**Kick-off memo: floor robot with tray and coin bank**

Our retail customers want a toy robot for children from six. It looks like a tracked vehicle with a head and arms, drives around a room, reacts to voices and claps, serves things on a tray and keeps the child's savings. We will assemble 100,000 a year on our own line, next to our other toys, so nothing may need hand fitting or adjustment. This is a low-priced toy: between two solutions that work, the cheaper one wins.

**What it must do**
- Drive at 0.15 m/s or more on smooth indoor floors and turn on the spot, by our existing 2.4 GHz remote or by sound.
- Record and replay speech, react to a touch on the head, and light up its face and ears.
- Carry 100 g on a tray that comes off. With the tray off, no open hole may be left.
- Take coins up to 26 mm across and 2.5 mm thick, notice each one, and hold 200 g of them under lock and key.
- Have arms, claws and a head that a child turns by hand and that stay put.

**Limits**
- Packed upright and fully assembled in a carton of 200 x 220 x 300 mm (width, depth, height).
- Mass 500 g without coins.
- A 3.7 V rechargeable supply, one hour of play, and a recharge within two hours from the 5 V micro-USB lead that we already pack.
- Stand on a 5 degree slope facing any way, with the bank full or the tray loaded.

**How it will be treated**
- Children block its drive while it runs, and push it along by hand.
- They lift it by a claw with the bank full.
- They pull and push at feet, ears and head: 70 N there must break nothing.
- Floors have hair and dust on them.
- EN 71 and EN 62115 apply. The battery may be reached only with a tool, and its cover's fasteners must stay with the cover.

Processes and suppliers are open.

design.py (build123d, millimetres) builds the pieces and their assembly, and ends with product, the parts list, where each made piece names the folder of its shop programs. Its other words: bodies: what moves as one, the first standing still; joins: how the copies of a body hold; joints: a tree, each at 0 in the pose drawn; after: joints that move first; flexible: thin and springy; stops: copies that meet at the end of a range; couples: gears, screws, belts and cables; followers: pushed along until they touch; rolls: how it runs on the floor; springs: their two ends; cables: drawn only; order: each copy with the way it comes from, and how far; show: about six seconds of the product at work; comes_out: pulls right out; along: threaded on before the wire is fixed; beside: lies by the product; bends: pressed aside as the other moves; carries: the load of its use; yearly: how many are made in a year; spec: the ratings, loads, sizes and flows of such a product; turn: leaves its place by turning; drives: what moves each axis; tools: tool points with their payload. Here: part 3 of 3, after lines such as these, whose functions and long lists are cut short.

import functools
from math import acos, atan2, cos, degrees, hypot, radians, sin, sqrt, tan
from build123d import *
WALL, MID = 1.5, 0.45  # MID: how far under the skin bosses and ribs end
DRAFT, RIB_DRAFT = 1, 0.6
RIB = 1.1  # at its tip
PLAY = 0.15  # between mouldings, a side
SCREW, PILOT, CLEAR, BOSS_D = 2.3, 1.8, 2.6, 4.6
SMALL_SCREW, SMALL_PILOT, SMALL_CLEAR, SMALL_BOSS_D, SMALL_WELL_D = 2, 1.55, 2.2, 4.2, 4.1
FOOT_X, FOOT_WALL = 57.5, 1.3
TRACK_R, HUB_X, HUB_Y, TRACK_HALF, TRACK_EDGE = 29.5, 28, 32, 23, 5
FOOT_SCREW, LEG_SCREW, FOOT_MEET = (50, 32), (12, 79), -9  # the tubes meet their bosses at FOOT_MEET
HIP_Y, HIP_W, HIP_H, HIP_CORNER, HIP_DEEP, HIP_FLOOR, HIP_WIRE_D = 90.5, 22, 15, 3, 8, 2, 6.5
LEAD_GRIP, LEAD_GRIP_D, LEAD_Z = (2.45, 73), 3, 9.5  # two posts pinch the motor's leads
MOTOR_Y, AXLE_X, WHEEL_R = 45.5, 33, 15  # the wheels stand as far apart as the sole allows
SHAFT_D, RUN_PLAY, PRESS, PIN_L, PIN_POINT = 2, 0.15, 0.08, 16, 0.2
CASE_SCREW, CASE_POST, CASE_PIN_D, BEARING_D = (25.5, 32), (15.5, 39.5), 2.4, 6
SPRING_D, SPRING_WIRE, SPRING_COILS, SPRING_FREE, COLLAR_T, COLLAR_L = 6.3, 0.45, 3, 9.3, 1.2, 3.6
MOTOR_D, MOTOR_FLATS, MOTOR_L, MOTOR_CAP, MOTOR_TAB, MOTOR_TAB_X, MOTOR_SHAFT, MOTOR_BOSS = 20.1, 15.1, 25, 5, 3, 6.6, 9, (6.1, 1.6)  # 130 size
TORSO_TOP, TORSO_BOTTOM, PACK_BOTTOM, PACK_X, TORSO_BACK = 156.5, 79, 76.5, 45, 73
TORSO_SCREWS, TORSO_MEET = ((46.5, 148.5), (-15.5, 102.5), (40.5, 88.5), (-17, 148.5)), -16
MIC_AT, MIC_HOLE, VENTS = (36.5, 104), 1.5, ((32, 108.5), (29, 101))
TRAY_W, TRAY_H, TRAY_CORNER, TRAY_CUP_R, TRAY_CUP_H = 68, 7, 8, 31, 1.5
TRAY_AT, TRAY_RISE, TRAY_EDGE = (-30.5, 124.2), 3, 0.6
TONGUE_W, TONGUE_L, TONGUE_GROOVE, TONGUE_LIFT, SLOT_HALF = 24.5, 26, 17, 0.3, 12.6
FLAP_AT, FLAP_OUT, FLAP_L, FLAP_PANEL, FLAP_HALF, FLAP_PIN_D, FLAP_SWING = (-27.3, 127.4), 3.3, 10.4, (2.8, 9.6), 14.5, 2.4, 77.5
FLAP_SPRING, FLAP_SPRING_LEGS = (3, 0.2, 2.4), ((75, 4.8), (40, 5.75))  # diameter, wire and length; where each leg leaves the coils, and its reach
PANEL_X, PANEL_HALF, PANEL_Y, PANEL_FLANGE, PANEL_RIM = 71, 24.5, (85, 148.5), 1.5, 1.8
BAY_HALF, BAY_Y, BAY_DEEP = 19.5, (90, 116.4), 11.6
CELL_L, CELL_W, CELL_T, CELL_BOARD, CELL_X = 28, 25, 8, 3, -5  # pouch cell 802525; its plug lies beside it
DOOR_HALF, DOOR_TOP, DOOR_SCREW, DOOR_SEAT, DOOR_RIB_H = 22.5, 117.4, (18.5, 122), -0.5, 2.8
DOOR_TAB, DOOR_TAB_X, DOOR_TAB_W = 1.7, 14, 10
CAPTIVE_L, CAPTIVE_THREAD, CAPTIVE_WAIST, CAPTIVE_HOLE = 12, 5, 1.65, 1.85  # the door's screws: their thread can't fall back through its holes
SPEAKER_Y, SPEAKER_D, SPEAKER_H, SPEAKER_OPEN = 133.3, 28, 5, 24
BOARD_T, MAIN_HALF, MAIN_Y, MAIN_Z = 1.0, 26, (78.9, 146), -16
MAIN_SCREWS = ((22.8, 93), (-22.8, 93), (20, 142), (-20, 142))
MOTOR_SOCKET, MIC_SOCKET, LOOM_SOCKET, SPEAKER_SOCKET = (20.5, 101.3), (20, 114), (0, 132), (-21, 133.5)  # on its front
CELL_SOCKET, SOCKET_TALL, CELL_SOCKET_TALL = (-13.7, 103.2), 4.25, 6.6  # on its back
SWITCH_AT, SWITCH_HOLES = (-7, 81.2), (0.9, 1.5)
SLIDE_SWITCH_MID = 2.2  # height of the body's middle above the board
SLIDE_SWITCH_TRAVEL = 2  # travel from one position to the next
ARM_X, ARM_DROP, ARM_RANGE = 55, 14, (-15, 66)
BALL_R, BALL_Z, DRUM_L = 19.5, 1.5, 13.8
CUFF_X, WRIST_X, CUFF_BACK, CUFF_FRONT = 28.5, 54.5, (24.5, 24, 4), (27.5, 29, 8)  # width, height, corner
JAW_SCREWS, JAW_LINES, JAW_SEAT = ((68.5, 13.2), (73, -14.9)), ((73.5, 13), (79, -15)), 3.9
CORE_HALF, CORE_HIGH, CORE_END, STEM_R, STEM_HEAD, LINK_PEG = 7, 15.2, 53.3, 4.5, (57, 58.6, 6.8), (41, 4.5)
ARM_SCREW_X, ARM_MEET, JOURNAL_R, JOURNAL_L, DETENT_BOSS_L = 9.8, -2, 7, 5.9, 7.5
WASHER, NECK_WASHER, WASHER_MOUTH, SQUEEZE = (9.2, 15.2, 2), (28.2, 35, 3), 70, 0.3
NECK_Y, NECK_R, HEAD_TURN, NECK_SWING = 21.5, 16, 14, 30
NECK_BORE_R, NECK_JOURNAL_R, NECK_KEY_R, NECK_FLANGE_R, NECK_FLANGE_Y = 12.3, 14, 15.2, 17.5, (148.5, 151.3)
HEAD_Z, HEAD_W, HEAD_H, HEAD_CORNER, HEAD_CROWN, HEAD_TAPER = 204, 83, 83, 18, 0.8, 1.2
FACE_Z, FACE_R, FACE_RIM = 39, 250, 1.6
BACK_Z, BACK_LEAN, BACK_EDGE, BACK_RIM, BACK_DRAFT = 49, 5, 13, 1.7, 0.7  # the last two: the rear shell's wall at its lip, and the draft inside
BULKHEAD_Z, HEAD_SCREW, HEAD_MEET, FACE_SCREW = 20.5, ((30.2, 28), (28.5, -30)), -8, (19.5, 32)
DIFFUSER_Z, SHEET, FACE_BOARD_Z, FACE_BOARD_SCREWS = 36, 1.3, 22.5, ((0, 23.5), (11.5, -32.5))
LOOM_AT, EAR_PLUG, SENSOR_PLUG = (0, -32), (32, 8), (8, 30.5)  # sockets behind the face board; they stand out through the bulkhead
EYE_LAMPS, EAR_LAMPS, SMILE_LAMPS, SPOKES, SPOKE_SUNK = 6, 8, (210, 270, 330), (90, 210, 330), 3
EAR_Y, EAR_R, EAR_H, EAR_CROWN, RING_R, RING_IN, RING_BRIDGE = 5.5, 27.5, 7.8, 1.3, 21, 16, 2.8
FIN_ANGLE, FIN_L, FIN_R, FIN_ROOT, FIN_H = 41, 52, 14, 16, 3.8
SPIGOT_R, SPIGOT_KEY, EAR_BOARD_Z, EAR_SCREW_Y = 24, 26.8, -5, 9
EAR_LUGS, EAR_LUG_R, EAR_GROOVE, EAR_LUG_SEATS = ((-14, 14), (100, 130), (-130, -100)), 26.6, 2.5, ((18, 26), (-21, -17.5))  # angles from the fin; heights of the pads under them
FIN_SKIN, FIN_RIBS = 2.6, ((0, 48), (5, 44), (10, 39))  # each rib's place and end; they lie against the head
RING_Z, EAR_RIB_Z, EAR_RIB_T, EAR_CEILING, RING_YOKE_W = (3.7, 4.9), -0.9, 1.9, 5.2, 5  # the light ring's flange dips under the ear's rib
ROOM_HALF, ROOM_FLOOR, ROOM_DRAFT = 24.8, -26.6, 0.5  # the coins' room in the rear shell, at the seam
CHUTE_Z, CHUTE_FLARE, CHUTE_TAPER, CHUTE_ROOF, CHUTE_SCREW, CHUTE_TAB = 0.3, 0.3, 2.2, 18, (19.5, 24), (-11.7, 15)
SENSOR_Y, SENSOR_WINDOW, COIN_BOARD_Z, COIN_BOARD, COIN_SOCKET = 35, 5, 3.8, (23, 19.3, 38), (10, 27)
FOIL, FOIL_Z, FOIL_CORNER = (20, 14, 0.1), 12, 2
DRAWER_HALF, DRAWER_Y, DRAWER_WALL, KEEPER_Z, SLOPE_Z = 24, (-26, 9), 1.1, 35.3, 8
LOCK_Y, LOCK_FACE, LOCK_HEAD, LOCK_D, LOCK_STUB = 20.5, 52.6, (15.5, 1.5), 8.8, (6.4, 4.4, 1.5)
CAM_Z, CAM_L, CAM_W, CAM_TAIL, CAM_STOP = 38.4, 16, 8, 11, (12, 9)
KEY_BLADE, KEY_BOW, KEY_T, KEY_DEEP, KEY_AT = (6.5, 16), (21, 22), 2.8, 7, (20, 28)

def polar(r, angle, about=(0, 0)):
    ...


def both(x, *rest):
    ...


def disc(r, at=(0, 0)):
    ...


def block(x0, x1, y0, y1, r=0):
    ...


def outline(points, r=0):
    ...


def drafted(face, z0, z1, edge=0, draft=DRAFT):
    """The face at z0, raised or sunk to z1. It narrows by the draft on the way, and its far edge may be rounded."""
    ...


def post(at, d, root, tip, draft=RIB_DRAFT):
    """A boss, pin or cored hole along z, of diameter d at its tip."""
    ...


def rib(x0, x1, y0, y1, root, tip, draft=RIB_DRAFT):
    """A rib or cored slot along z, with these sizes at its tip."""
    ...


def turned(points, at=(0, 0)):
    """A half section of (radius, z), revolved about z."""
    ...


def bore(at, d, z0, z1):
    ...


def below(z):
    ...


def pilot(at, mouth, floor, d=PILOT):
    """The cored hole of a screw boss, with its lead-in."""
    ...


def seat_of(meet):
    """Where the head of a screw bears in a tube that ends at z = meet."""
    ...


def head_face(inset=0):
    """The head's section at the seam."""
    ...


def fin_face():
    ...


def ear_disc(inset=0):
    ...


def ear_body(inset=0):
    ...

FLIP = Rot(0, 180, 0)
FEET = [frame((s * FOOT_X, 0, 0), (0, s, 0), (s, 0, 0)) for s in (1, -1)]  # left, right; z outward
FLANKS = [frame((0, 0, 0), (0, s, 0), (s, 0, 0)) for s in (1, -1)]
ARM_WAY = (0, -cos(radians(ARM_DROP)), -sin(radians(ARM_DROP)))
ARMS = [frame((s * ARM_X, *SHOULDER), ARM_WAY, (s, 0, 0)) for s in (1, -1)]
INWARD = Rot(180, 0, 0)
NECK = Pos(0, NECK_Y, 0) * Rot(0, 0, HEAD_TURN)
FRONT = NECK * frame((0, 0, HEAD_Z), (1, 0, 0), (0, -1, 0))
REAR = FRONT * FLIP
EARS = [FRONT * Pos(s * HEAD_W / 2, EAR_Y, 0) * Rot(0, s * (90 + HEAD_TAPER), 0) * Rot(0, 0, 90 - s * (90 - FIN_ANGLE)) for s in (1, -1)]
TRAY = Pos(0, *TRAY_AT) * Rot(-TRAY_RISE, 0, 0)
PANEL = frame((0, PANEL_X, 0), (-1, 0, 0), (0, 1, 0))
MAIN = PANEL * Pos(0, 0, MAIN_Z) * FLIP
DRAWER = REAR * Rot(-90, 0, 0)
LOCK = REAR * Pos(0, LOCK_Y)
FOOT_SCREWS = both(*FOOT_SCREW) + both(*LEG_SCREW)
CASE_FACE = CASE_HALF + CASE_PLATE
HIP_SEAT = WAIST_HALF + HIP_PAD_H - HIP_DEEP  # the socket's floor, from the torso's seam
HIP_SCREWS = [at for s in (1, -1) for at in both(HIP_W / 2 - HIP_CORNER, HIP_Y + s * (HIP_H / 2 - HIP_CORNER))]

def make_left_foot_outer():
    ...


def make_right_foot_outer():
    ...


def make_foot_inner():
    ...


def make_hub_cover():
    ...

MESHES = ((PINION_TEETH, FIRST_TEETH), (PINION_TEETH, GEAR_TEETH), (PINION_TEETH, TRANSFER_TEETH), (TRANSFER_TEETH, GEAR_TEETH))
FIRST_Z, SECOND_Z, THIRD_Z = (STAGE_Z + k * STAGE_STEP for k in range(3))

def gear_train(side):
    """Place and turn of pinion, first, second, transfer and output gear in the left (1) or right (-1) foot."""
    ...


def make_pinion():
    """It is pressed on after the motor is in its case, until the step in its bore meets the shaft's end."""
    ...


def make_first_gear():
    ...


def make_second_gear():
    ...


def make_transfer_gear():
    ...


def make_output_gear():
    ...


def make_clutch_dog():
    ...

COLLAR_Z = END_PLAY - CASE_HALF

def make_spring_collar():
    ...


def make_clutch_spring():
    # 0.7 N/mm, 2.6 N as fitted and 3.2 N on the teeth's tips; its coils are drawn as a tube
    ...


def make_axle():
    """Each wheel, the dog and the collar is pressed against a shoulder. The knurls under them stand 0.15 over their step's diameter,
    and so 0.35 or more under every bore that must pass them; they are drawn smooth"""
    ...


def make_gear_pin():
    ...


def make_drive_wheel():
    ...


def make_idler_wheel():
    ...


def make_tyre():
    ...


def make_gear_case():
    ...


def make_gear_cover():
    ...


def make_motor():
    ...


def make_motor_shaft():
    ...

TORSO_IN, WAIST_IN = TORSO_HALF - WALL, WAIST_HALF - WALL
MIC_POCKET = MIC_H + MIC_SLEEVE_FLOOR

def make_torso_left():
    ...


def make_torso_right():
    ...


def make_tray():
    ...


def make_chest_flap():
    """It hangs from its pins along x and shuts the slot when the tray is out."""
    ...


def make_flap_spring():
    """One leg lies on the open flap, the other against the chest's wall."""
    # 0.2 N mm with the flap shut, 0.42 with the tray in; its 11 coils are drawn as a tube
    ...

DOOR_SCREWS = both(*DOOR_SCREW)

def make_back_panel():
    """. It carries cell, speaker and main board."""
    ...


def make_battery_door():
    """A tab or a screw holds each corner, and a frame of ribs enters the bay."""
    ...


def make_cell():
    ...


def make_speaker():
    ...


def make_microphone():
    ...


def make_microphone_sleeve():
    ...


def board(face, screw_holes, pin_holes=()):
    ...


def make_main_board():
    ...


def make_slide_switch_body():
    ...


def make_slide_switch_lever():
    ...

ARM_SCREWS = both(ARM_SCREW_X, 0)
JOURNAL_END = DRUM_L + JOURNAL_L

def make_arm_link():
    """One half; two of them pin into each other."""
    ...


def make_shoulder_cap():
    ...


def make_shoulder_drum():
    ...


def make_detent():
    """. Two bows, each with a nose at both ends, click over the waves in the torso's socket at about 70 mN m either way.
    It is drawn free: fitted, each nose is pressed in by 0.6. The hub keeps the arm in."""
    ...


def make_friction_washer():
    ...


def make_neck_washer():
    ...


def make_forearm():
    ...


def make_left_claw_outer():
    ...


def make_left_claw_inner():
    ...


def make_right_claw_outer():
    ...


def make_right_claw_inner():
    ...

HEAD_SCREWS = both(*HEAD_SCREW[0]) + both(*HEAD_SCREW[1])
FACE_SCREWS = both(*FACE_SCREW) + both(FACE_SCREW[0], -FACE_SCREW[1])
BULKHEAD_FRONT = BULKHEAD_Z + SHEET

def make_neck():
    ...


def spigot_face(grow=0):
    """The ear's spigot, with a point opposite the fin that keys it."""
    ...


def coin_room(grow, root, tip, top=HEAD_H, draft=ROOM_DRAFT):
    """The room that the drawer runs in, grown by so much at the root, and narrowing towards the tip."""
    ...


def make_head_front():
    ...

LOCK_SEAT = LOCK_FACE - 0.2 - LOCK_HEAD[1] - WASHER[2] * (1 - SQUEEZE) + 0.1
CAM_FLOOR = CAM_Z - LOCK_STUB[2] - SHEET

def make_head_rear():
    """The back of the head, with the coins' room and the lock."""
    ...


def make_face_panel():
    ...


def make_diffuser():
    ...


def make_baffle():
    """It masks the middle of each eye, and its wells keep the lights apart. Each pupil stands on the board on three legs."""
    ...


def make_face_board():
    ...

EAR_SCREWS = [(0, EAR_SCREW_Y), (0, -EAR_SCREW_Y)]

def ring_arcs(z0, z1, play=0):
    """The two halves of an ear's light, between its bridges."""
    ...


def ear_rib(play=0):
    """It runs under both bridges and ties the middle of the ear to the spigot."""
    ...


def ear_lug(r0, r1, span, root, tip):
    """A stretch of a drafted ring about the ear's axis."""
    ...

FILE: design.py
def make_ear():
    """Three lugs on the spigot lie behind the head's wall. The one under the fin takes 115 N when the fin is prised with 70, at 27 MPa."""
    end, hollow = EAR_BOARD_Z + 0.1, post((0, 0), 2 * (SPIGOT_R - WALL), EAR_BOARD_Z, EAR_H)
    with BuildPart() as ear:
        add(drafted(spigot_face(0.05), 4.3, end, draft=RIB_DRAFT))
        add(drafted(block(-EAR_R - 1, EAR_R + 0.7, -EAR_R, EAR_R), 0, 4.5, draft=0))  # the rim is solid over the lugs
        add(hollow, mode=Mode.SUBTRACT)
        add([ear_lug(SPIGOT_R - 1, EAR_LUG_R, span, -EAR_GROOVE, end) for span in EAR_LUGS])
        add(ear_lug(RING_R + 0.85, SPIGOT_R - 0.5, EAR_LUGS[0], EAR_H, end + 0.1))
        add([post(at, BOSS_D, EAR_H - 1, EAR_BOARD_Z) for at in EAR_SCREWS])
        add([ear_rib(), post((0, 0), 2 * RING_IN + 1, EAR_H, EAR_CEILING)])  # the middle is thicker, so that the rib leaves no sink
        add(drafted(fin_face(), FIN_H - FIN_SKIN, EAR_H, draft=0) - bore((0, 0), 2 * SPIGOT_R - 1, 0, EAR_H))
        add([rib(sqrt((SPIGOT_R - 0.6) ** 2 - y ** 2), tip, y - EAR_RIB_T / 2, y + EAR_RIB_T / 2, EAR_H, 0.1) for at, tip in FIN_RIBS for y in {at, -at}])
        add(ear_body(MID) + below(0), mode=Mode.INTERSECT)
        add(ear_body() - ear_body(WALL))
        add([pilot(at, EAR_BOARD_Z, EAR_H - 2) for at in EAR_SCREWS], mode=Mode.SUBTRACT)
        add(ring_arcs(4.5, EAR_H), mode=Mode.SUBTRACT)
    return ear.part


def make_ear_ring():
    foot = EAR_BOARD_Z + 0.03  # its yokes and two posts stand on the board
    with BuildPart() as ring:
        add(ring_arcs(RING_Z[1], EAR_H, 0.1))
        add(ear_disc(), mode=Mode.INTERSECT)
        add(bore((0, 0), 2 * RING_R + 1.2, *RING_Z) - bore((0, 0), 2 * RING_IN - 2, *RING_Z))
        add([rib(s * RING_IN, s * (RING_R - 1), -RING_YOKE_W / 2, RING_YOKE_W / 2, RING_Z[0], foot) for s in (1, -1)])
        add([post((0, s * (RING_IN + 2)), 2.4, RING_Z[0], foot) for s in (1, -1)])
        add(ear_rib(0.2), mode=Mode.SUBTRACT)
    return ring.part


def make_ear_board():
    return board(outline([polar(RING_R + 1.2, 360 * (k + 0.5) / EAR_LAMPS) for k in range(EAR_LAMPS)], 6), EAR_SCREWS)


# ---------------------------------------------------------------- coin bank

DRAWER_NOSE = BULKHEAD_Z - PLAY


def chute_room(grow=0, end=DRAWER_NOSE):
    return coin_room(CHUTE_FLARE + grow, CHUTE_Z, end, CHUTE_ROOF, CHUTE_TAPER)


def make_coin_chute():
    """A sleeve for the drawer's nose, which with the rear shell closes the coins in on all sides. Its mouth is wider and lower than the rear shell's room,
    and its floor rises from there, so the drawer meets no step. Its upright wall guides each coin past the sensor's window."""
    half, face = ROOM_HALF + CHUTE_FLARE + RIB, CHUTE_Z + SHEET
    with BuildPart() as chute:
        add(chute_room(RIB, BULKHEAD_FRONT - 0.2))
        add([drafted(block(-HEAD_W, HEAD_W, *span), DRAWER_NOSE, FACE_Z, draft=0) for span in ((-HEAD_H, CHUTE_TAB[0]), (CHUTE_TAB[1], HEAD_H))], mode=Mode.SUBTRACT)  # two tabs stay, for the bulkhead's windows
        add(drafted((head_face(WALL + 0.3) & block(0.1 - half, half - 0.1, CHUTE_ROOF - 1, HEAD_H)).face(), CHUTE_Z, face))
        add([post(at, BOSS_D + 0.6, face, COIN_BOARD_Z - BOARD_T) for at in both(*CHUTE_SCREW)])
        add([rib(s * (COIN_BOARD[0] + PLAY), s * (COIN_BOARD[0] + PLAY + RIB), CHUTE_ROOF + 0.8, CHUTE_SCREW[1] + 4, face, COIN_BOARD_Z) for s in (1, -1)])  # the sensor's board lies between these
        add(chute_room(0, FACE_Z), mode=Mode.SUBTRACT)
        add([bore(at, CLEAR, 0, COIN_BOARD_Z) for at in both(*CHUTE_SCREW)], mode=Mode.SUBTRACT)
        add(drafted(block(-SENSOR_WINDOW / 2, SENSOR_WINDOW / 2, SENSOR_Y - SENSOR_WINDOW / 2, SENSOR_Y + SENSOR_WINDOW / 2, 0.5), 0, face, draft=0), mode=Mode.SUBTRACT)
    return chute.part


def make_coin_board():
    """Its reflex sensor lies 0.8 behind the chute's face, and sees a coin up to 3 away."""
    half, low, top = COIN_BOARD
    return board(block(-half, half, low, top, 1), both(*CHUTE_SCREW))


def make_touch_foil():
    with BuildPart() as foil:
        with BuildSketch():
            RectangleRounded(FOIL[0], FOIL[1], FOIL_CORNER)
        extrude(amount=FOIL[2])
    return foil.part


def drawer_body(inset=0, above=0):
    """Its own z is up and its y forward. Its back follows the head's."""
    low, top = DRAWER_Y
    with BuildPart() as body:
        for z in (low + inset, top + above):
            slim = inset + (top - z) * tan(radians(RIB_DRAFT))
            with BuildSketch(Plane.XY.offset(z)):
                add(block(slim - DRAWER_HALF, DRAWER_HALF - slim, inset - BACK_Z - z * tan(radians(BACK_LEAN)), DRAWER_NOSE - slim, 2.5 - inset))
        loft(ruled=True)
    return body.part


def slope_at(z):
    """The coins lie ahead of this slope, which ends at the rim in the keeper."""
    low, top = DRAWER_Y[0] + DRAWER_WALL, DRAWER_Y[1]
    return -SLOPE_Z - (KEEPER_Z - DRAWER_WALL - SLOPE_Z) * (z - low) / (top - low)


def under_slope(grow=0):
    """It is cored from below."""
    low, top = DRAWER_Y
    with BuildPart() as pocket:
        for z in (low - 1, top - 3.5 + grow):
            slim = (z - low) * tan(radians(RIB_DRAFT)) - grow
            with BuildSketch(Plane.XY.offset(z)):
                add(block(WALL + slim - DRAWER_HALF, DRAWER_HALF - WALL - slim, SHEET - KEEPER_Z - 0.3 + slim, slope_at(z) - WALL + grow))
        loft(ruled=True)
    return pocket.part


def make_drawer():
    """It takes 60 cm3, some 240 g of coins. The slope keeps their middle 10 ahead of the drive wheels, and the cam drops behind it."""
    low, top = DRAWER_Y
    back = -BACK_Z - top * tan(radians(BACK_LEAN))
    with BuildPart() as drawer:
        with BuildSketch(Plane.YZ):
            add(outline([(slope_at(low), low), (slope_at(top), top), (-KEEPER_Z, top), (-KEEPER_Z - (top - low) * tan(radians(RIB_DRAFT)), low)]))
        extrude(amount=DRAWER_HALF, both=True)
        add(drawer_body(MID), mode=Mode.INTERSECT)
        add(drawer_body() - drawer_body(DRAWER_WALL, 1))
        add(drafted(block(-10, 10, back - 2.5, back + 1, 1), top, top - WALL))  # finger ledge
        add(under_slope(), mode=Mode.SUBTRACT)
        with Locations(Location((0, DRAWER_NOSE - 0.35, low), (45, 0, 0))):
            Box(2 * DRAWER_HALF, 1.1, 1.1, mode=Mode.SUBTRACT)  # lead-in
    return drawer.part


def lock_stub(play=0):
    d, flats, _ = LOCK_STUB
    with BuildSketch() as sketch:
        Circle(d / 2 + play)
        Rectangle(flats + 2 * play, d + 1, mode=Mode.INTERSECT)
    return sketch.face()


def key_way():
    return rib(-KEY_T / 2 - 0.05, KEY_T / 2 + 0.05, -KEY_BLADE[0] / 2 - 0.05, KEY_BLADE[0] / 2 + 0.05, LOCK_FACE, LOCK_FACE - 0.2 - KEY_DEEP)


def make_lock_barrel():
    face = LOCK_FACE - 0.2
    with BuildPart() as barrel:
        add(drafted(disc(LOCK_HEAD[0] / 2), face - LOCK_HEAD[1], face, 0.4))
        add(post((0, 0), LOCK_D, face - LOCK_HEAD[1], CAM_Z))
        add(drafted(lock_stub(), CAM_Z, CAM_Z - LOCK_STUB[2]))
        add([key_way(), pilot((0, 0), CAM_Z - LOCK_STUB[2], face - KEY_DEEP - 1.1)], mode=Mode.SUBTRACT)
    return barrel.part


def make_lock_cam():
    with BuildPart() as cam:
        add(drafted(disc(LOCK_D / 2 + 1), CAM_FLOOR, CAM_Z, draft=0))
        add(drafted(block(-CAM_W / 2, CAM_W / 2, -CAM_L, CAM_TAIL, 1), CAM_FLOOR, CAM_Z, draft=0))
        add([drafted(lock_stub(0.05), CAM_Z, CAM_Z - LOCK_STUB[2], draft=0), bore((0, 0), CLEAR, CAM_FLOOR, CAM_Z)], mode=Mode.SUBTRACT)
    return cam.part


def make_key():
    (blade, reach), (wide, long) = KEY_BLADE, KEY_BOW
    with BuildPart() as key:
        add(drafted(block(-wide / 2, wide / 2, 0, long, 6), 0, KEY_T, draft=0))
        add(drafted(block(-blade / 2, blade / 2, -reach, 1, 0.8), 0, KEY_T, draft=0))
        add(drafted(disc(3.4, (0, long + 2)), 0, KEY_T, draft=0))
        add([drafted(block(-7, 7, y - 0.6, y + 0.6, 0.5), KEY_T, KEY_T + 0.5, draft=5) for y in range(5, 18, 3)])  # grip
        add(bore((0, long + 2), 3.4, 0, KEY_T), mode=Mode.SUBTRACT)
        add([drafted(block(-1.5, 1.5, y - 1.5, y + 1.5), KEY_T, KEY_T - 0.7, draft=3) for y in (-4, -8.5, -13)], mode=Mode.SUBTRACT)
    return key.part


# ---------------------------------------------------------------- standard parts

def make_screw(d, length):
    """A pan-head tapping screw with a cross recess."""
    head, high = 0.95 * d, 0.83 * d
    with BuildPart() as screw:
        add(turned([(0, -length), (0.1 * d, -length), (d / 2, 0.8 * d - length), (d / 2, 0), (head, 0), (head, 0.55 * high), (0.65 * head, high), (0, high)]))
        add([Rot(0, 0, a) * drafted(block(-d / 2, d / 2, -0.12 * d, 0.12 * d), high, 0.35 * high, draft=5) for a in (0, 90)], mode=Mode.SUBTRACT)
    return screw.part

def make_captive_screw():
    with BuildPart() as screw:
        add(make_screw(SCREW, CAPTIVE_L))
        add(turned([(CAPTIVE_WAIST / 2, 0), (SCREW, 0), (SCREW, CAPTIVE_THREAD - CAPTIVE_L), (CAPTIVE_WAIST / 2, CAPTIVE_THREAD - CAPTIVE_L)]), mode=Mode.SUBTRACT)
    return screw.part


# ---------------------------------------------------------------- assembly

SIDES = ("left", "right")
TRAINS = [[foot * place for place in gear_train(s)] for foot, s in zip(FEET, (1, -1))]
DRIVE_AXLES = [train[4] for train in TRAINS]
IDLER_AXLES = [foot * Pos(-s * AXLE_X, WHEEL_R) for foot, s in zip(FEET, (1, -1))]
DRUMS = [arm * INWARD for arm in ARMS]
MIC = FLANKS[0] * Pos(*MIC_AT, WAIST_IN - MIC_POCKET)
SWITCH = MAIN * Pos(*SWITCH_AT, BOARD_T)
CELL = PANEL * Pos(CELL_X, sum(BAY_Y) / 2, -BAY_DEEP)
SPEAKER = PANEL * Pos(0, SPEAKER_Y, -WALL) * Rot(0, 0, 90)
FOIL_PLACE = FRONT * Pos(0, HEAD_H / 2 - WALL - 0.06) * Rot(90 + RIB_DRAFT, 0, 0) * Pos(0, FOIL_Z)
COIN_SENSOR = FRONT * Pos(0, 0, COIN_BOARD_Z) * FLIP
EAR_BOARDS = [ear * Pos(0, 0, EAR_BOARD_Z) * FLIP for ear in EARS]
SINK = SQUEEZE / 2  # a washer is drawn free, so this share of its thickness lies in each face that squeezes it
WRIST_WASHERS = [arm * Pos(STEM_HEAD[0] - (1 - SINK) * WASHER[2], 0) * Rot(0, 90, 0) * Rot(0, 0, 90) for arm in ARMS]


def seats(place, holes, z, turn=Pos()):
    return [place * Pos(*at, z) * turn for at in holes]


SCREWS = {
    "Long screw": {
        **{f"{side} case": seats(foot, both(*CASE_SCREW), CASE_FACE) for side, foot in zip(SIDES, FEET)},
        **{f"{side} foot": seats(foot * FLIP, FOOT_SCREWS, seat_of(FOOT_MEET)) for side, foot in zip(SIDES, FEET)},
        **{f"{side} hip": seats(flank, HIP_SCREWS, HIP_SEAT - HIP_FLOOR, FLIP) for side, flank in zip(SIDES, FLANKS)},
        **{f"{side} shoulder": seats(drum, ARM_SCREWS, seat_of(ARM_MEET)) for side, drum in zip(SIDES, DRUMS)},
        "torso": seats(FLANKS[1], [(-x, y) for x, y in TORSO_SCREWS], seat_of(TORSO_MEET)),
        "head": seats(REAR, HEAD_SCREWS, seat_of(HEAD_MEET)),
        "face": seats(FRONT, FACE_SCREWS, BULKHEAD_Z, FLIP),
        "cam": seats(LOCK, [(0, 0)], CAM_FLOOR, FLIP),
        **{f"{side} detent": seats(drum, [(0, 0)], JOURNAL_END + WALL) for side, drum in zip(SIDES, DRUMS)},
        "chute": seats(FRONT, both(*CHUTE_SCREW), CHUTE_Z, FLIP),
    },
    "Short screw": {
        **{f"{side} ear": seats(place, EAR_SCREWS, BOARD_T) for side, place in zip(SIDES, EAR_BOARDS)},
        "face board": seats(FRONT, FACE_BOARD_SCREWS, FACE_BOARD_Z + BOARD_T),
        "main board": seats(MAIN, MAIN_SCREWS, BOARD_T),
    },
    "Door screw": {"door": seats(PANEL, DOOR_SCREWS, DOOR_SEAT)},
    "Claw screw": {f"{side} claw": seats(drum, [(x, s * y) for x, y in JAW_SCREWS], JAW_SEAT) for side, drum, s in zip(SIDES, DRUMS, (1, -1))},
}


def screw_places(kind):
    return [place for group in SCREWS[kind].values() for place in group]


def screws(*uses):
    """The names of the screws that serve these uses."""
    return [f"{kind}-{k + 1}" for kind, groups in SCREWS.items() for k, use in enumerate(u for u, group in groups.items() for _ in group) if use in uses]


def copy(name, side):
    return f"{name}-{side + 1}"


def copies(name, side, each):
    return [f"{name}-{side * each + k + 1}" for k in range(each)]


def spot(place, *at):
    return [round(v, 3) for v in (place * Pos(*at)).position]


def way(place, *along):
    return [round(v, 5) for v in (place * Pos(*along)).position - place.position]


def put(names, way_in=None, travel=40):
    names = [names] if isinstance(names, str) else names
    return {"put": names, "from": list(way_in), "travel": travel} if way_in else {"put": names}


def group(name, *steps):
    return {"group": name, "steps": list(steps)}


def hinge(name, on, moves, place, axis, **more):
    return {"name": name, "type": "hinge", "on": on, "moves": moves, "at": spot(place, 0, 0, 0), "axis": list(axis), **more}


def lead(d, colour, *stops):
    """Each stop is a body, a frame, and a point and a direction in that frame."""
    return {"d": d, "finish": f"{colour} plastic", "through": [[body, spot(place, *at), way(place, *along)] for body, place, at, along in stops]}


ACROSS, UP, DOWN, AHEAD, BEHIND = (1, 0, 0), (0, 1, 0), (0, -1, 0), (0, 0, 1), (0, 0, -1)  # in a shell's frame
GEARS = (("rotor", "Pinion"), ("first gear", "First gear"), ("second gear", "Second gear"), ("transfer gear", "Transfer gear"), ("wheel", "Output gear"))
STEP_UP = [driven / driver for driver, driven in MESHES]
FORWARD, REARWARD = way(FRONT, *AHEAD), way(REAR, *AHEAD)


def side_bodies(i, side):
    return {
        f"{side} rotor": [copy("Motor shaft", i), copy("Pinion", i)],
        **{f"{side} {body}": [copy(gear, i)] for body, gear in GEARS[1:4]},
        # The output gear is loose on the axle and turns with it only until the clutch slips
        f"{side} wheel": [copy(name, i) for name in ("Axle", "Output gear", "Clutch dog", "Clutch spring", "Spring collar")] + copies("Drive wheel", i, 2) + copies("Tyre", i, 2),
        f"{side} idler": [copy("Axle", i + 2), copy("Idler wheel", i)],
        f"{side} arm": [copy(name, i) for name in ("Shoulder drum", "Shoulder cap", "Detent", "Forearm", "Friction washer")] + copies("Arm link", i, 2) + screws(f"{side} shoulder", f"{side} detent"),
        f"{side} claw": [f"{side.title()} claw outer-1", f"{side.title()} claw inner-1", *screws(f"{side} claw")],
    }


def side_joints(i, side):
    return [
        *[hinge(f"{side} {body}", "torso", f"{side} {body}", place, ACROSS) for (body, _), place in zip(GEARS, TRAINS[i])],
        hinge(f"{side} idler", "torso", f"{side} idler", IDLER_AXLES[i], ACROSS),
        hinge(f"{side} shoulder", "torso", f"{side} arm", DRUMS[i] * Pos(0, 0, DRUM_L), (-1, 0, 0), range=ARM_RANGE, holds_by=[copy("Detent", i), f"Torso {side}-1"]),
        # The claw turns all round once the arm has lifted it clear of tray and leg.
        hinge(f"{side} wrist", f"{side} arm", f"{side} claw", ARMS[i] * Pos(WRIST_X, 0), ARM_WAY, holds_by=[copy("Friction washer", i), f"{side.title()} claw outer-1"], after={f"{side} shoulder": 45}),
    ]


def side_joins(i):
    axle = copy("Axle", i)
    return [
        [copy("Pinion", i), copy("Motor shaft", i), "press"], [copy("Clutch dog", i), axle, "press"], [copy("Spring collar", i), axle, "press"],
        *[[wheel, axle, "press"] for wheel in copies("Drive wheel", i, 2)],
        *[[tyre, wheel, "press"] for tyre, wheel in zip(copies("Tyre", i, 2), copies("Drive wheel", i, 2))],  # stretched over the rim
        [copy("Idler wheel", i), copy("Axle", i + 2), "press"],
        [copy("Hub cover", i), f"{SIDES[i].title()} foot outer-1", "glue"],
    ]


def side_steps(i, side):
    """Gearbox, leg, arm and ear, and the torso half that takes leg and arm."""
    outer, inner = way(FEET[i], *AHEAD), way(FEET[i], *BEHIND)
    wheels, tyres, links = copies("Drive wheel", i, 2), copies("Tyre", i, 2), copies("Arm link", i, 2)
    microphone = [put("Microphone sleeve-1", inner), put("Microphone-1", inner)] if side == "left" else []
    return [
        group(f"{side} axle", put(copy("Axle", i)), put(copy("Clutch dog", i), outer), *[put(copy(name, i), inner) for name in ("Output gear", "Clutch spring", "Spring collar")]),
        group(f"{side} outer wheel", put(wheels[0]), put(tyres[0], inner)),
        group(f"{side} inner wheel", put(wheels[1]), put(tyres[1], outer)),
        group(f"{side} gearbox", put(copy("Gear case", i)), put(copies("Gear pin", i, 3), outer), put([copy("Motor", i), copy("Motor shaft", i)], inner),
              *[put(name, outer) for name in (copy("Pinion", i), copy("First gear", i), copy("Second gear", i), copy("Transfer gear", i), f"@{side} axle", copy("Axle", i + 2), copy("Gear cover", i), screws(f"{side} case"))],
              put(f"@{side} outer wheel", outer), put(f"@{side} inner wheel", inner), put(copy("Idler wheel", i), inner)),
        group(f"{side} leg", put(copy("Foot inner", i)), put(f"@{side} gearbox", outer, 60), put(f"{side.title()} foot outer-1", outer), put(screws(f"{side} foot"), inner, 50), put(copy("Hub cover", i), outer)),
        group(f"{side} arm", put(links[1]), put(links[0], outer), put(copy("Forearm", i), ARM_WAY), put(copy("Friction washer", i), way(WRIST_WASHERS[i], -1, 0, 0)),
              put(copy("Shoulder drum", i), inner), put(copy("Shoulder cap", i), outer), put(screws(f"{side} shoulder"), inner),
              put(f"{side.title()} claw outer-1", outer), put(f"{side.title()} claw inner-1", inner), put(screws(f"{side} claw"), inner)),
        group(f"{side} half", put(f"Torso {side}-1"), put(f"@{side} leg", outer), put(screws(f"{side} hip"), inner, 60), put(f"@{side} arm", outer),
              put(copy("Detent", i), inner, 60), put(screws(f"{side} detent"), inner, 60), *microphone),
        group(f"{side} ear", put(copy("Ear", i)), *[put(name, way(EARS[i], *BEHIND)) for name in (copy("Ear ring", i), copy("Ear board", i), screws(f"{side} ear"))]),
    ]


def motor_leads(i):
    """From the motor's tabs up the leg, through the hip, to the main board."""
    s, leg, tab = (1, -1)[i], FEET[i], -CASE_FACE - MOTOR_L - MOTOR_TAB / 2
    x, y = s * MOTOR_SOCKET[0], MOTOR_SOCKET[1]
    return [lead(1, colour, ("torso", leg, (k * MOTOR_TAB_X, MOTOR_Y + 1, tab), UP), ("torso", leg, (k * MOTOR_TAB_X, MOTOR_Y + 4.6, tab), UP),
                 ("torso", leg, (k * 6, MOTOR_Y + 10, tab + 5.5), AHEAD), ("torso", leg, (k * 4, MOTOR_Y + 10.6, -19.5), AHEAD), ("torso", leg, (k * 2, MOTOR_Y + 19.5, -LEAD_Z), UP),
                 ("torso", leg, (k * 0.5, LEAD_GRIP[1] - 2, -LEAD_Z), UP), ("torso", leg, (k * 0.5, HIP_Y - 6, -LEAD_Z), UP),
                 ("torso", leg, (k * 0.7, HIP_Y, -LEAD_Z - 7), BEHIND), ("torso", leg, (k * 0.7, HIP_Y, HIP_SEAT - HIP_FLOOR - FOOT_X - 2), BEHIND),
                 ("torso", MAIN, (s * 13 - k * 0.6, HIP_Y + 3, 42), (0, 0.3, -1)),
                 ("torso", MAIN, (x - k * 0.75, y, 14), BEHIND), ("torso", MAIN, (x - k * 0.75, y, BOARD_T), BEHIND))
            for k, colour in ((1, "red"), (-1, "black"))]


def cell_leads():
    """Both poles and the thermistor. They arch over the bay's free end, so that the plug can be drawn with the cell in place."""
    x, y, z = -CELL_SOCKET[0], CELL_SOCKET[1], -DOOR_RIB_H - 2.2
    return [lead(0.9, colour, ("torso", PANEL, (CELL_X + CELL_L / 2, y - 8.3, z - k), ACROSS), ("torso", PANEL, (x, y - 5 + k, z - k), (0.4, 1, -0.2)),
                 ("torso", PANEL, (x, y - 2 * k, MAIN_Z + CELL_SOCKET_TALL), BEHIND), ("torso", PANEL, (x, y - 2 * k, MAIN_Z), BEHIND))
            for k, colour in side_by_side(("black", "white", "red"))]


def speaker_leads():
    """Round the main board's edge to its front."""
    x, y = SPEAKER_SOCKET
    return [lead(0.8, colour, ("torso", SPEAKER, (k * 2.6, -9, -3.8), BEHIND), ("torso", MAIN, (x + 3, y + k, -4.5), (-1, 0, 0)), ("torso", MAIN, (-MAIN_HALF - 2.3, y + k, 1), AHEAD),
                 ("torso", MAIN, (-MAIN_HALF + 1.3, y + k, 11), ACROSS), ("torso", MAIN, (x, y + k, 7), BEHIND), ("torso", MAIN, (x, y + k, BOARD_T), BEHIND))
            for k, colour in side_by_side(("red", "black"))]


def into_face_board(x, y):
    return ("head", FRONT, (x, y, FACE_BOARD_Z - SOCKET_TALL - 2), AHEAD), ("head", FRONT, (x, y, FACE_BOARD_Z), AHEAD)


def side_by_side(colours):
    """The wires of a plug, each with its distance from the middle."""
    return [(k - (len(colours) - 1) / 2, colour) for k, colour in enumerate(colours)]


def ear_leads(i):
    """They are about 110 long, so that they are plugged in while the head's halves lie side by side. The loop then lies beside the coins' room."""
    s = (1, -1)[i]
    return [lead(0.8, colour, ("head", EAR_BOARDS[i], (k, 0, BOARD_T), AHEAD), ("head", EAR_BOARDS[i], (k, 0, BOARD_T + SOCKET_TALL), AHEAD),
                 ("head", FRONT, (s * 28, 7 + k, -9), BEHIND), ("head", FRONT, (s * 29, 7 + k, -26), BEHIND), ("head", FRONT, (s * 30, -1, -34 - k), DOWN),
                 ("head", FRONT, (s * 30, -9 - k, -26), AHEAD), ("head", FRONT, (s * 30, -9 - k, -3), AHEAD), *into_face_board(s * EAR_PLUG[0], EAR_PLUG[1] - k))
            for k, colour in side_by_side(("blue", "green", "red", "white"))]


def coin_leads():
    """Long enough to be plugged in before the chute is put in."""
    x, y = COIN_SOCKET
    return [lead(0.8, colour, ("head", COIN_SENSOR, (x + k, y, 0), BEHIND), ("head", COIN_SENSOR, (x + k, y, -SOCKET_TALL), BEHIND), ("head", FRONT, (-3, y - 3, 12.5 + k), ACROSS),
                 ("head", FRONT, (8, y - 4, 9 + k), ACROSS), ("head", FRONT, (14.5 - k, y + 2, 6.5), UP), ("head", FRONT, (11 - k, y + 7, 8.5), (-1, 0, 0.8)),
                 *into_face_board(SENSOR_PLUG[0] - k, SENSOR_PLUG[1]))
            for k, colour in side_by_side(("red", "black", "blue"))]


def neck_loom():
    x, y = LOOM_SOCKET
    return [lead(0.8, colour, ("torso", MAIN, (x + k, y, BOARD_T), AHEAD), ("torso", MAIN, (x + k, y, 21), AHEAD), ("torso", FLANKS[0], (NECK_Y + 2, NECK_FLANGE_Y[0] - 8, k), UP),
                 ("head", FRONT, (k, LOOM_AT[1] - 11, -1), UP), ("head", FRONT, (k, LOOM_AT[1], 10), AHEAD), *into_face_board(k, LOOM_AT[1]))
            for k, colour in side_by_side(("red", "black", "orange", "green", "blue", "brown", "grey", "purple", "yellow", "white"))]


def made(finish, *names, material="ABS"):
    return {name: {"folder": name.lower().replace(" ", "_"), "material": material, "finish": finish} for name in names}


WHITE, BLACK, ACETAL = "white plastic", "#26282b plastic", "acetal (POM)"
SLIDE_SWITCH = "slide switch SPDT, 8.6 x 4.4, 2 mm travel, lever 4, right angle"
MOTOR = "small brushed DC motor 130, 6 V, 11500 rpm, 0.85 A and 2 mN m at stall, knurled shaft"

if __name__ == "__main__":
    foot_inner, hub_cover, gear_case, gear_cover = make_foot_inner(), make_hub_cover(), make_gear_case(), make_gear_cover()
    motor, motor_shaft, pinion, gear_pin, axle = make_motor(), make_motor_shaft(), make_pinion(), make_gear_pin(), make_axle()
    first_gear, second_gear, transfer_gear, output_gear = make_first_gear(), make_second_gear(), make_transfer_gear(), make_output_gear()
    clutch_dog, clutch_spring, spring_collar = make_clutch_dog(), make_clutch_spring(), make_spring_collar()
    drive_wheel, tyre, idler_wheel = make_drive_wheel(), make_tyre(), make_idler_wheel()
    shoulder_drum, shoulder_cap, arm_link, detent, forearm = make_shoulder_drum(), make_shoulder_cap(), make_arm_link(), make_detent(), make_forearm()
    ear, ear_ring, ear_board, friction_washer = make_ear(), make_ear_ring(), make_ear_board(), make_friction_washer()
    long_screw, short_screw, claw_screw, door_screw = make_screw(SCREW, 8), make_screw(SCREW, 6), make_screw(SMALL_SCREW, 6), make_captive_screw()
    assembly = Compound(children=[
        FLANKS[0] * make_torso_left(),  # Torso left-1
        FLANKS[1] * make_torso_right(),  # Torso right-1
        PANEL * make_back_panel(),  # Back panel-1
        PANEL * make_battery_door(),  # Battery door-1
        CELL * make_cell(),  # Cell-1
        SPEAKER * make_speaker(),  # Speaker-1
        MAIN * make_main_board(),  # Main board-1
        SWITCH * make_slide_switch_body(),  # Power switch-1
        SWITCH * make_slide_switch_lever(),  # Power slider-1
        MIC * make_microphone_sleeve(),  # Microphone sleeve-1
        MIC * make_microphone(),  # Microphone-1
        TRAY * make_tray(),  # Tray-1
        Pos(0, *FLAP_AT) * Rot(180 - TRAY_RISE, 0, 0) * make_chest_flap(),  # Chest flap-1
        FLANKS[0] * Pos(*FLAP_AT, FLAP_HALF - FLAP_SPRING[2]) * Rot(0, 0, -TRAY_RISE) * make_flap_spring(),  # Flap spring-1
        FEET[0] * make_left_foot_outer(),  # Left foot outer-1
        FEET[1] * make_right_foot_outer(),  # Right foot outer-1
        *[foot * FLIP * foot_inner for foot in FEET],  # Foot inner
        *[foot * Pos(0, HUB_Y, TRACK_HALF) * hub_cover for foot in FEET],  # Hub cover
        *[foot * FLIP * gear_case for foot in FEET],  # Gear case
        *[foot * gear_cover for foot in FEET],  # Gear cover
        *[foot * Pos(0, MOTOR_Y, -CASE_FACE) * motor for foot in FEET],  # Motor
        *[train[0] * Pos(0, 0, -CASE_FACE) * motor_shaft for train in TRAINS],  # Motor shaft
        *[train[0] * pinion for train in TRAINS],  # Pinion
        *[train[1] * first_gear for train in TRAINS],  # First gear
        *[train[2] * second_gear for train in TRAINS],  # Second gear
        *[train[3] * transfer_gear for train in TRAINS],  # Transfer gear
        *[place * Pos(0, 0, -PIN_L / 2) * gear_pin for train in TRAINS for place in train[1:4]],  # Gear pin
        *[place * axle for place in DRIVE_AXLES + IDLER_AXLES],  # Axle
        *[place * output_gear for place in DRIVE_AXLES],  # Output gear
        *[place * clutch_dog for place in DRIVE_AXLES],  # Clutch dog
        *[place * Pos(0, 0, COLLAR_Z + COLLAR_T) * clutch_spring for place in DRIVE_AXLES],  # Clutch spring
        *[place * spring_collar for place in DRIVE_AXLES],  # Spring collar
        *[place * end * drive_wheel for place in DRIVE_AXLES for end in (Pos(), FLIP)],  # Drive wheel
        *[place * end * tyre for place in DRIVE_AXLES for end in (Pos(), FLIP)],  # Tyre
        *[place * FLIP * idler_wheel for place in IDLER_AXLES],  # Idler wheel
        *[drum * shoulder_drum for drum in DRUMS],  # Shoulder drum
        *[drum * Pos(0, 0, JOURNAL_END) * detent for drum in DRUMS],  # Detent
        *[arm * shoulder_cap for arm in ARMS],  # Shoulder cap
        *[arm * half * arm_link for arm in ARMS for half in (Pos(), INWARD)],  # Arm link
        *[arm * Pos(CUFF_X, 0) * Rot(0, 90, 0) * forearm for arm in ARMS],  # Forearm
        *[place * friction_washer for place in WRIST_WASHERS],  # Friction washer
        ARMS[0] * make_left_claw_outer(),  # Left claw outer-1
        DRUMS[0] * make_left_claw_inner(),  # Left claw inner-1
        ARMS[1] * make_right_claw_outer(),  # Right claw outer-1
        DRUMS[1] * make_right_claw_inner(),  # Right claw inner-1
        NECK * FLANKS[0] * make_neck(),  # Neck-1
        NECK * Pos(0, 0, NECK_FLANGE_Y[1] - SINK * NECK_WASHER[2]) * Rot(0, 0, -90) * make_neck_washer(),  # Neck washer-1
        FRONT * make_head_front(),  # Head front-1
        REAR * make_head_rear(),  # Head rear-1
        FRONT * make_face_panel(),  # Face panel-1
        FRONT * make_diffuser(),  # Diffuser-1
        FRONT * make_baffle(),  # Baffle-1
        FRONT * Pos(0, 0, FACE_BOARD_Z) * make_face_board(),  # Face board-1
        *[place * ear for place in EARS],  # Ear
        *[place * ear_ring for place in EARS],  # Ear ring
        *[place * Pos(0, 0, EAR_BOARD_Z - BOARD_T) * ear_board for place in EARS],  # Ear board
        FOIL_PLACE * make_touch_foil(),  # Touch foil-1
        FRONT * make_coin_chute(),  # Coin chute-1
        COIN_SENSOR * make_coin_board(),  # Coin board-1
        DRAWER * make_drawer(),  # Drawer-1
        LOCK * make_lock_barrel(),  # Lock barrel-1
        LOCK * make_lock_cam(),  # Lock cam-1
        LOCK * Pos(0, 0, LOCK_SEAT - SINK * WASHER[2]) * friction_washer,  # Friction washer-3
        Pos(*KEY_AT) * make_key(),  # Key-1
        *[place * long_screw for place in screw_places("Long screw")],  # Long screw
        *[place * short_screw for place in screw_places("Short screw")],  # Short screw
        *[place * claw_screw for place in screw_places("Claw screw")],  # Claw screw
        *[place * door_screw for place in screw_places("Door screw")],  # Door screw
    ])

product = {
    "name": "Coin-bank toy robot with serving tray",
    "yearly": 100000,
    "pieces": {
        **made(WHITE, "Torso left", "Torso right", "Back panel", "Battery door", "Tray", "Chest flap", "Hub cover", "Gear case", "Gear cover", "Shoulder drum",
               "Shoulder cap", "Forearm", "Neck", "Head front", "Head rear", "Coin chute", "Drawer", "Lock barrel"),
        **made(BLACK, "Left foot outer", "Right foot outer", "Foot inner", "Drive wheel", "Arm link", "Left claw outer", "Left claw inner", "Right claw outer", "Right claw inner", "Face panel", "Baffle", "Ear"),
        **made(WHITE, "Pinion", "First gear", "Second gear", "Transfer gear", "Output gear", "Clutch dog", "Spring collar", "Lock cam", "Key", material=ACETAL),
        "Detent": {"folder": "detent", "material": ACETAL, "finish": WHITE, "flexible": True},
        **made(BLACK, "Idler wheel", material=ACETAL),
        **made("#19e6d2 plastic", "Diffuser", material="PS"),
        **made("#3ae87a plastic", "Ear ring", material="PS"),
        **made("black rubber", "Tyre", material="TPE"),
        **made("black rubber", "Microphone sleeve", material="silicone"),
        **made("black foam", "Friction washer", "Neck washer", material="foam"),
        **made("steel", "Axle", material="cold-heading steel C10C"),
        **made("steel", "Clutch spring", "Flap spring", material="spring steel"),
        **made("copper", "Touch foil", material="copper"),
        **made("green", "Main board", "Coin board", material="FR4"),
        **made("white", "Face board", "Ear board", material="FR4"),
        "Motor": {"bought": MOTOR, "finish": "zinc steel", "material": "steel", "grams": 16.6},
        "Motor shaft": {"bought": MOTOR, "finish": "steel", "material": "steel", "grams": 0.27},
        "Cell": {"bought": "lithium pouch cell 802525, 3.7 V, 0.4 Ah, with protection board and 10 k thermistor, three-wire plug", "finish": "aluminium", "material": "lithium cell", "grams": 9},
        "Speaker": {"bought": "mylar cone speaker 28 mm, 8 ohm, 0.5 W", "finish": "zinc steel", "material": "steel", "grams": 5.5},
        "Microphone": {"bought": "electret microphone capsule 6 x 2.7, solder pads", "finish": "aluminium", "material": "aluminium", "grams": 0.26},
        "Power switch": {"bought": SLIDE_SWITCH, "finish": "zinc steel", "material": "zinc steel", "grams": 0.37},
        "Power slider": {"bought": SLIDE_SWITCH, "finish": "black plastic", "material": "pom", "grams": 0.04},
        "Gear pin": {"bought": "ISO2338 2x16"},
        "Long screw": {"bought": "TAPPING 2.3x8"},
        "Short screw": {"bought": "TAPPING 2.3x6"},
        "Claw screw": {"bought": "TAPPING 2x6"},
        "Door screw": {"bought": "captive pan-head tapping screw 2.3 x 12, waisted shank", "finish": "zinc steel", "material": "steel", "grams": 0.4,
                       "threads": [{"male": True, "d": SCREW, "pitch": -0.8, "from": [0, 0, CAPTIVE_THREAD - CAPTIVE_L], "to": [0, 0, -CAPTIVE_L]}]},
    },
    "bodies": {
        "torso": ["Torso left-1"],
        **side_bodies(0, "left"), **side_bodies(1, "right"),
        "head": [f"{name}-1" for name in ("Neck", "Neck washer", "Head front", "Head rear", "Face panel", "Diffuser", "Baffle", "Face board", "Touch foil", "Coin chute", "Coin board")]
                + [copy(name, i) for name in ("Ear", "Ear ring", "Ear board") for i in (0, 1)] + screws("head", "face", "face board", "chute", "left ear", "right ear"),
        "lock": ["Lock barrel-1", "Lock cam-1", "Friction washer-3", *screws("cam")],
        "drawer": ["Drawer-1"],
        "tray": ["Tray-1"],
        "flap": ["Chest flap-1"],
        "slider": ["Power slider-1"],
    },
    "joins": [
        *side_joins(0), *side_joins(1),
        ["Speaker-1", "Back panel-1", "glue"], ["Touch foil-1", "Head front-1", "glue"], ["Power switch-1", "Main board-1", "solder"],
        ["Microphone sleeve-1", "Torso left-1", "press"], ["Microphone-1", "Microphone sleeve-1", "press"],
    ],
    "joints": [
        *side_joints(0, "left"), *side_joints(1, "right"),
        hinge("neck", "torso", "head", NECK * Pos(0, 0, TORSO_TOP), (0, 0, 1), range=[-NECK_SWING - HEAD_TURN, NECK_SWING - HEAD_TURN], holds_by=["Neck washer-1", "Torso left-1"]),
        hinge("lock", "head", "lock", LOCK * Pos(0, 0, LOCK_SEAT), REARWARD, range=[0, 90], holds_by=["Friction washer-3", "Head rear-1"]),
        {"name": "drawer", "type": "slide", "on": "head", "moves": "drawer", "at": spot(REAR, 0, DRAWER_Y[0], BACK_Z), "axis": REARWARD, "range": [0, round(BACK_Z + DRAWER_NOSE + 2)], "comes_out": True, "after": {"lock": 90}},
        {"name": "tray", "type": "slide", "on": "torso", "moves": "tray", "at": spot(TRAY, 0, 0, -TRAY_H / 2), "axis": way(TRAY, *DOWN), "range": [0, TONGUE_L + 2], "comes_out": True},
        {"name": "power", "type": "slide", "on": "torso", "moves": "slider", "at": spot(SWITCH, 0, 0, SLIDE_SWITCH_MID), "axis": ACROSS, "range": [0, SLIDE_SWITCH_TRAVEL]},
        hinge("flap", "torso", "flap", Pos(0, *FLAP_AT), (-1, 0, 0), range=[0, FLAP_SWING], after={"tray": TONGUE_L + 2}),
    ],
    "stops": [
        *[{"joint": f"{side} shoulder", "at": end, "between": [copy("Shoulder drum", i), f"Torso {side}-1"]} for i, side in enumerate(SIDES) for end in ARM_RANGE],
        *[{"joint": "neck", "at": s * NECK_SWING - HEAD_TURN, "between": ["Neck-1", f"Torso {side}-1"]} for s, side in zip((1, -1), SIDES)],
        *[{"joint": "lock", "at": end, "between": ["Lock cam-1", "Head rear-1"]} for end in (0, 90)],
    ],
    "couples": [{"follows": f"{side} {fast}", "drive": f"{side} {slow}", "ratio": -ratio, "between": [copy(small, i), copy(large, i)]}
                for i, side in enumerate(SIDES) for (fast, small), (slow, large), ratio in zip(GEARS, GEARS[1:], STEP_UP)],
    "followers": [{"joint": "flap", "between": ["Chest flap-1", "Tray-1"], "toward": 1}],
    "bends": [[copy("Detent", i), f"Torso {side}-1"] for i, side in enumerate(SIDES)],
    "springs": [{"copy": copy("Clutch spring", i), "from": [f"{side} wheel", spot(DRIVE_AXLES[i], 0, 0, COLLAR_Z + COLLAR_T)], "to": [f"{side} wheel", spot(DRIVE_AXLES[i], 0, 0, THIRD_Z)]}
                for i, side in enumerate(SIDES)],
    "rolls": {"along": [0, -1, 0], "wheels": [[f"{side} {body}", tread] for i, side in enumerate(SIDES) for body, tread in (("wheel", copy("Tyre", 2 * i)), ("idler", copy("Idler wheel", i)))]},
    # At 3.7 V a motor runs at 7100 rpm, and behind its fuse stalls at 1.1 mN m and 0.48 A. Through 48 to 1 and four meshes of 0.9 that is 0.23 m/s, and 35 mN m,
    # of which the clutch passes 24. Starting in reverse at 0.8 m/s2 with tray and drawer full takes 5.5 mN m a wheel, a slope of 10 degrees 11.6, both before rolling drag; the soles clear 10 degrees at both ends.
    # The axles turn at 148 rpm under 1 MPa, in greased bores. The controller holds forward starts and stops in reverse to 0.2 m/s2, ramps all others at 0.8 m/s2, and reverses at 0.15 m/s.
    # The front wheels lift at 11 degrees of slope when empty, at 9 with 100 g of coins (13 with 100 g on the tray too), and at 7.5, or 1.3 m/s2, with the drawer full.
    "drives": [{"joint": f"{side} wheel", "by": [copy("Motor", i), copy("Motor shaft", i)], "rated": 0.015, "peak": 0.024, "speed": 885} for i, side in enumerate(SIDES)],
    "tools": [{"on": "Tray-1", "at": spot(TRAY, 0, -TRAY_W / 2, -TRAY_CUP_H), "payload_kg": 0.1}],
    "carries": [{"on": ["Tray-1"], "newtons": 1}],
    "beside": ["Key-1"],
    # Rails: the cell's 3.7 V, 1.5 A at most, passes a resettable fuse and two transistors that the power switch opens and shuts, so that switch stops the drives.
    # It feeds two H-bridges (a pair of leads through each hip, 0.48 A at stall, which trips the motor's own resettable fuse), the amplifier (0.3 A, speaker pair)
    # and, through a fuse of 0.5 A, the head (0.2 A). A 3.0 V regulator (50 mA) feeds controller, flash, radio and the microphone (its own pair);
    # the touch chip has a 2.5 V regulator to itself on the face board. USB, 5 V and 0.4 A, feeds the charger and its lamp, and holds the controller in reset.
    # The loom of ten in the neck has both poles, six colour lines and the touch and coin inputs; the face board passes them on to ears, foil and coin sensor.
    # Each lead ends in a keyed JST plug (motors: ZH, wires of 1.0; cell: PH, 0.9; all others: SH, 0.8), and is drawn on into its socket without the plug's housing
    "cables": [
        *motor_leads(0), *motor_leads(1), *neck_loom(), *ear_leads(0), *ear_leads(1),
        lead(0.8, "yellow", ("head", FOIL_PLACE, (2, 3 - FOIL[1] / 2, FOIL[2] + 0.4), (-1, 0, 0)), ("head", FRONT, (-11, 36, 7), DOWN), *into_face_board(-SENSOR_PLUG[0], SENSOR_PLUG[1])),
        *coin_leads(), *cell_leads(), *speaker_leads(),
        *[lead(0.8, colour, ("torso", MIC, (k * 1.1, 0, -0.2), BEHIND), ("torso", MAIN, (MIC_SOCKET[0] + k * 0.5, MIC_SOCKET[1], 7), BEHIND), ("torso", MAIN, (MIC_SOCKET[0] + k * 0.5, MIC_SOCKET[1], BOARD_T), BEHIND))
          for k, colour in ((-1, "red"), (1, "black"))],  # red takes the capsule's plus to the socket's pin 1, black its can to ground
    ],

    "order": [
        *side_steps(0, "left"), *side_steps(1, "right"),
        group("face", put("Face panel-1"), put("Diffuser-1", REARWARD), put("Baffle-1", REARWARD)),
        group("coin sensor", put("Coin chute-1"), put("Coin board-1", FORWARD)),
        group("neck", put("Neck-1"), put("Neck washer-1", REARWARD)),
        group("barrel", put("Lock barrel-1"), put("Friction washer-3", FORWARD)),
        group("back of the head", put("Head rear-1"), put("Drawer-1", REARWARD, 80),
              {"put": ["Lock cam-1"], "path": [[0, 0, 4.8], way(FRONT, 0, 0, 70)]}, put("@barrel", REARWARD), put(screws("cam"), FORWARD, 70),
              *[put(f"@{side} ear", way(FRONT * Rot(0, s * HEAD_TAPER, 0), *AHEAD), 90) for s, side in zip((1, -1), SIDES)]),
        group("head", put("Head front-1"), put("Face board-1", FORWARD), put(screws("face board"), FORWARD), put("@face", FORWARD), put(screws("face"), REARWARD),
              {"put": ["Touch foil-1"], "path": [[0, 0, -3], way(REAR, 0, 0, 50)]},
              *[put(name, REARWARD, 80) for name in ("@coin sensor", screws("chute"), "@neck", "@back of the head", screws("head"))]),
        group("main board", put("Main board-1"), put(["Power switch-1", "Power slider-1"], (0, -1, 0))),
        group("back", put("Back panel-1"), *[put(name, (0, -1, 0)) for name in ("Speaker-1", "@main board", screws("main board"))]),
        group("flap", put("Chest flap-1"), put("Flap spring-1", (1, 0, 0))),
        put("@left half"),
        *[put(name, (-1, 0, 0), 120) for name in ("@flap", "@back", "@head", "@right half", screws("torso"))],
        put("Cell-1", (0, 1, 0)), {"put": ["Battery door-1"], "turn": {"at": [0, PANEL_X, PANEL_Y[0] + 0.1], "axis": [-1, 0, 0], "angle": 8}, "path": [[0, 0, DOOR_TAB], [0, 30, 0]]}, put(screws("door"), (0, 1, 0)),
        put("Tray-1", way(TRAY, *DOWN), 80), put("Key-1", (0, 1, 0), 60),
    ],
    "show": [
        {"light": True, "seconds": 0.5},
        {"move": {"roll": 150, "neck": -HEAD_TURN}, "seconds": 1.5},
        {"move": {"left shoulder": 45, "right shoulder": 45, "neck": -40}, "seconds": 1},
        {"move": {"left wrist": 90, "right wrist": -90, "neck": 10}, "seconds": 0.8},
        {"move": {"left wrist": 0, "right wrist": 0, "lock": 90}, "seconds": 0.6},
        {"move": {"drawer": 35, "left shoulder": 0, "right shoulder": 0}, "seconds": 0.8},
        {"move": {"drawer": 0, "roll": 0, "neck": 0}, "seconds": 1.5},
    ],
    "spec": {"grams": 500, "size": [170, None, 257], "volts": 3.7, "run_hours": 1},
}
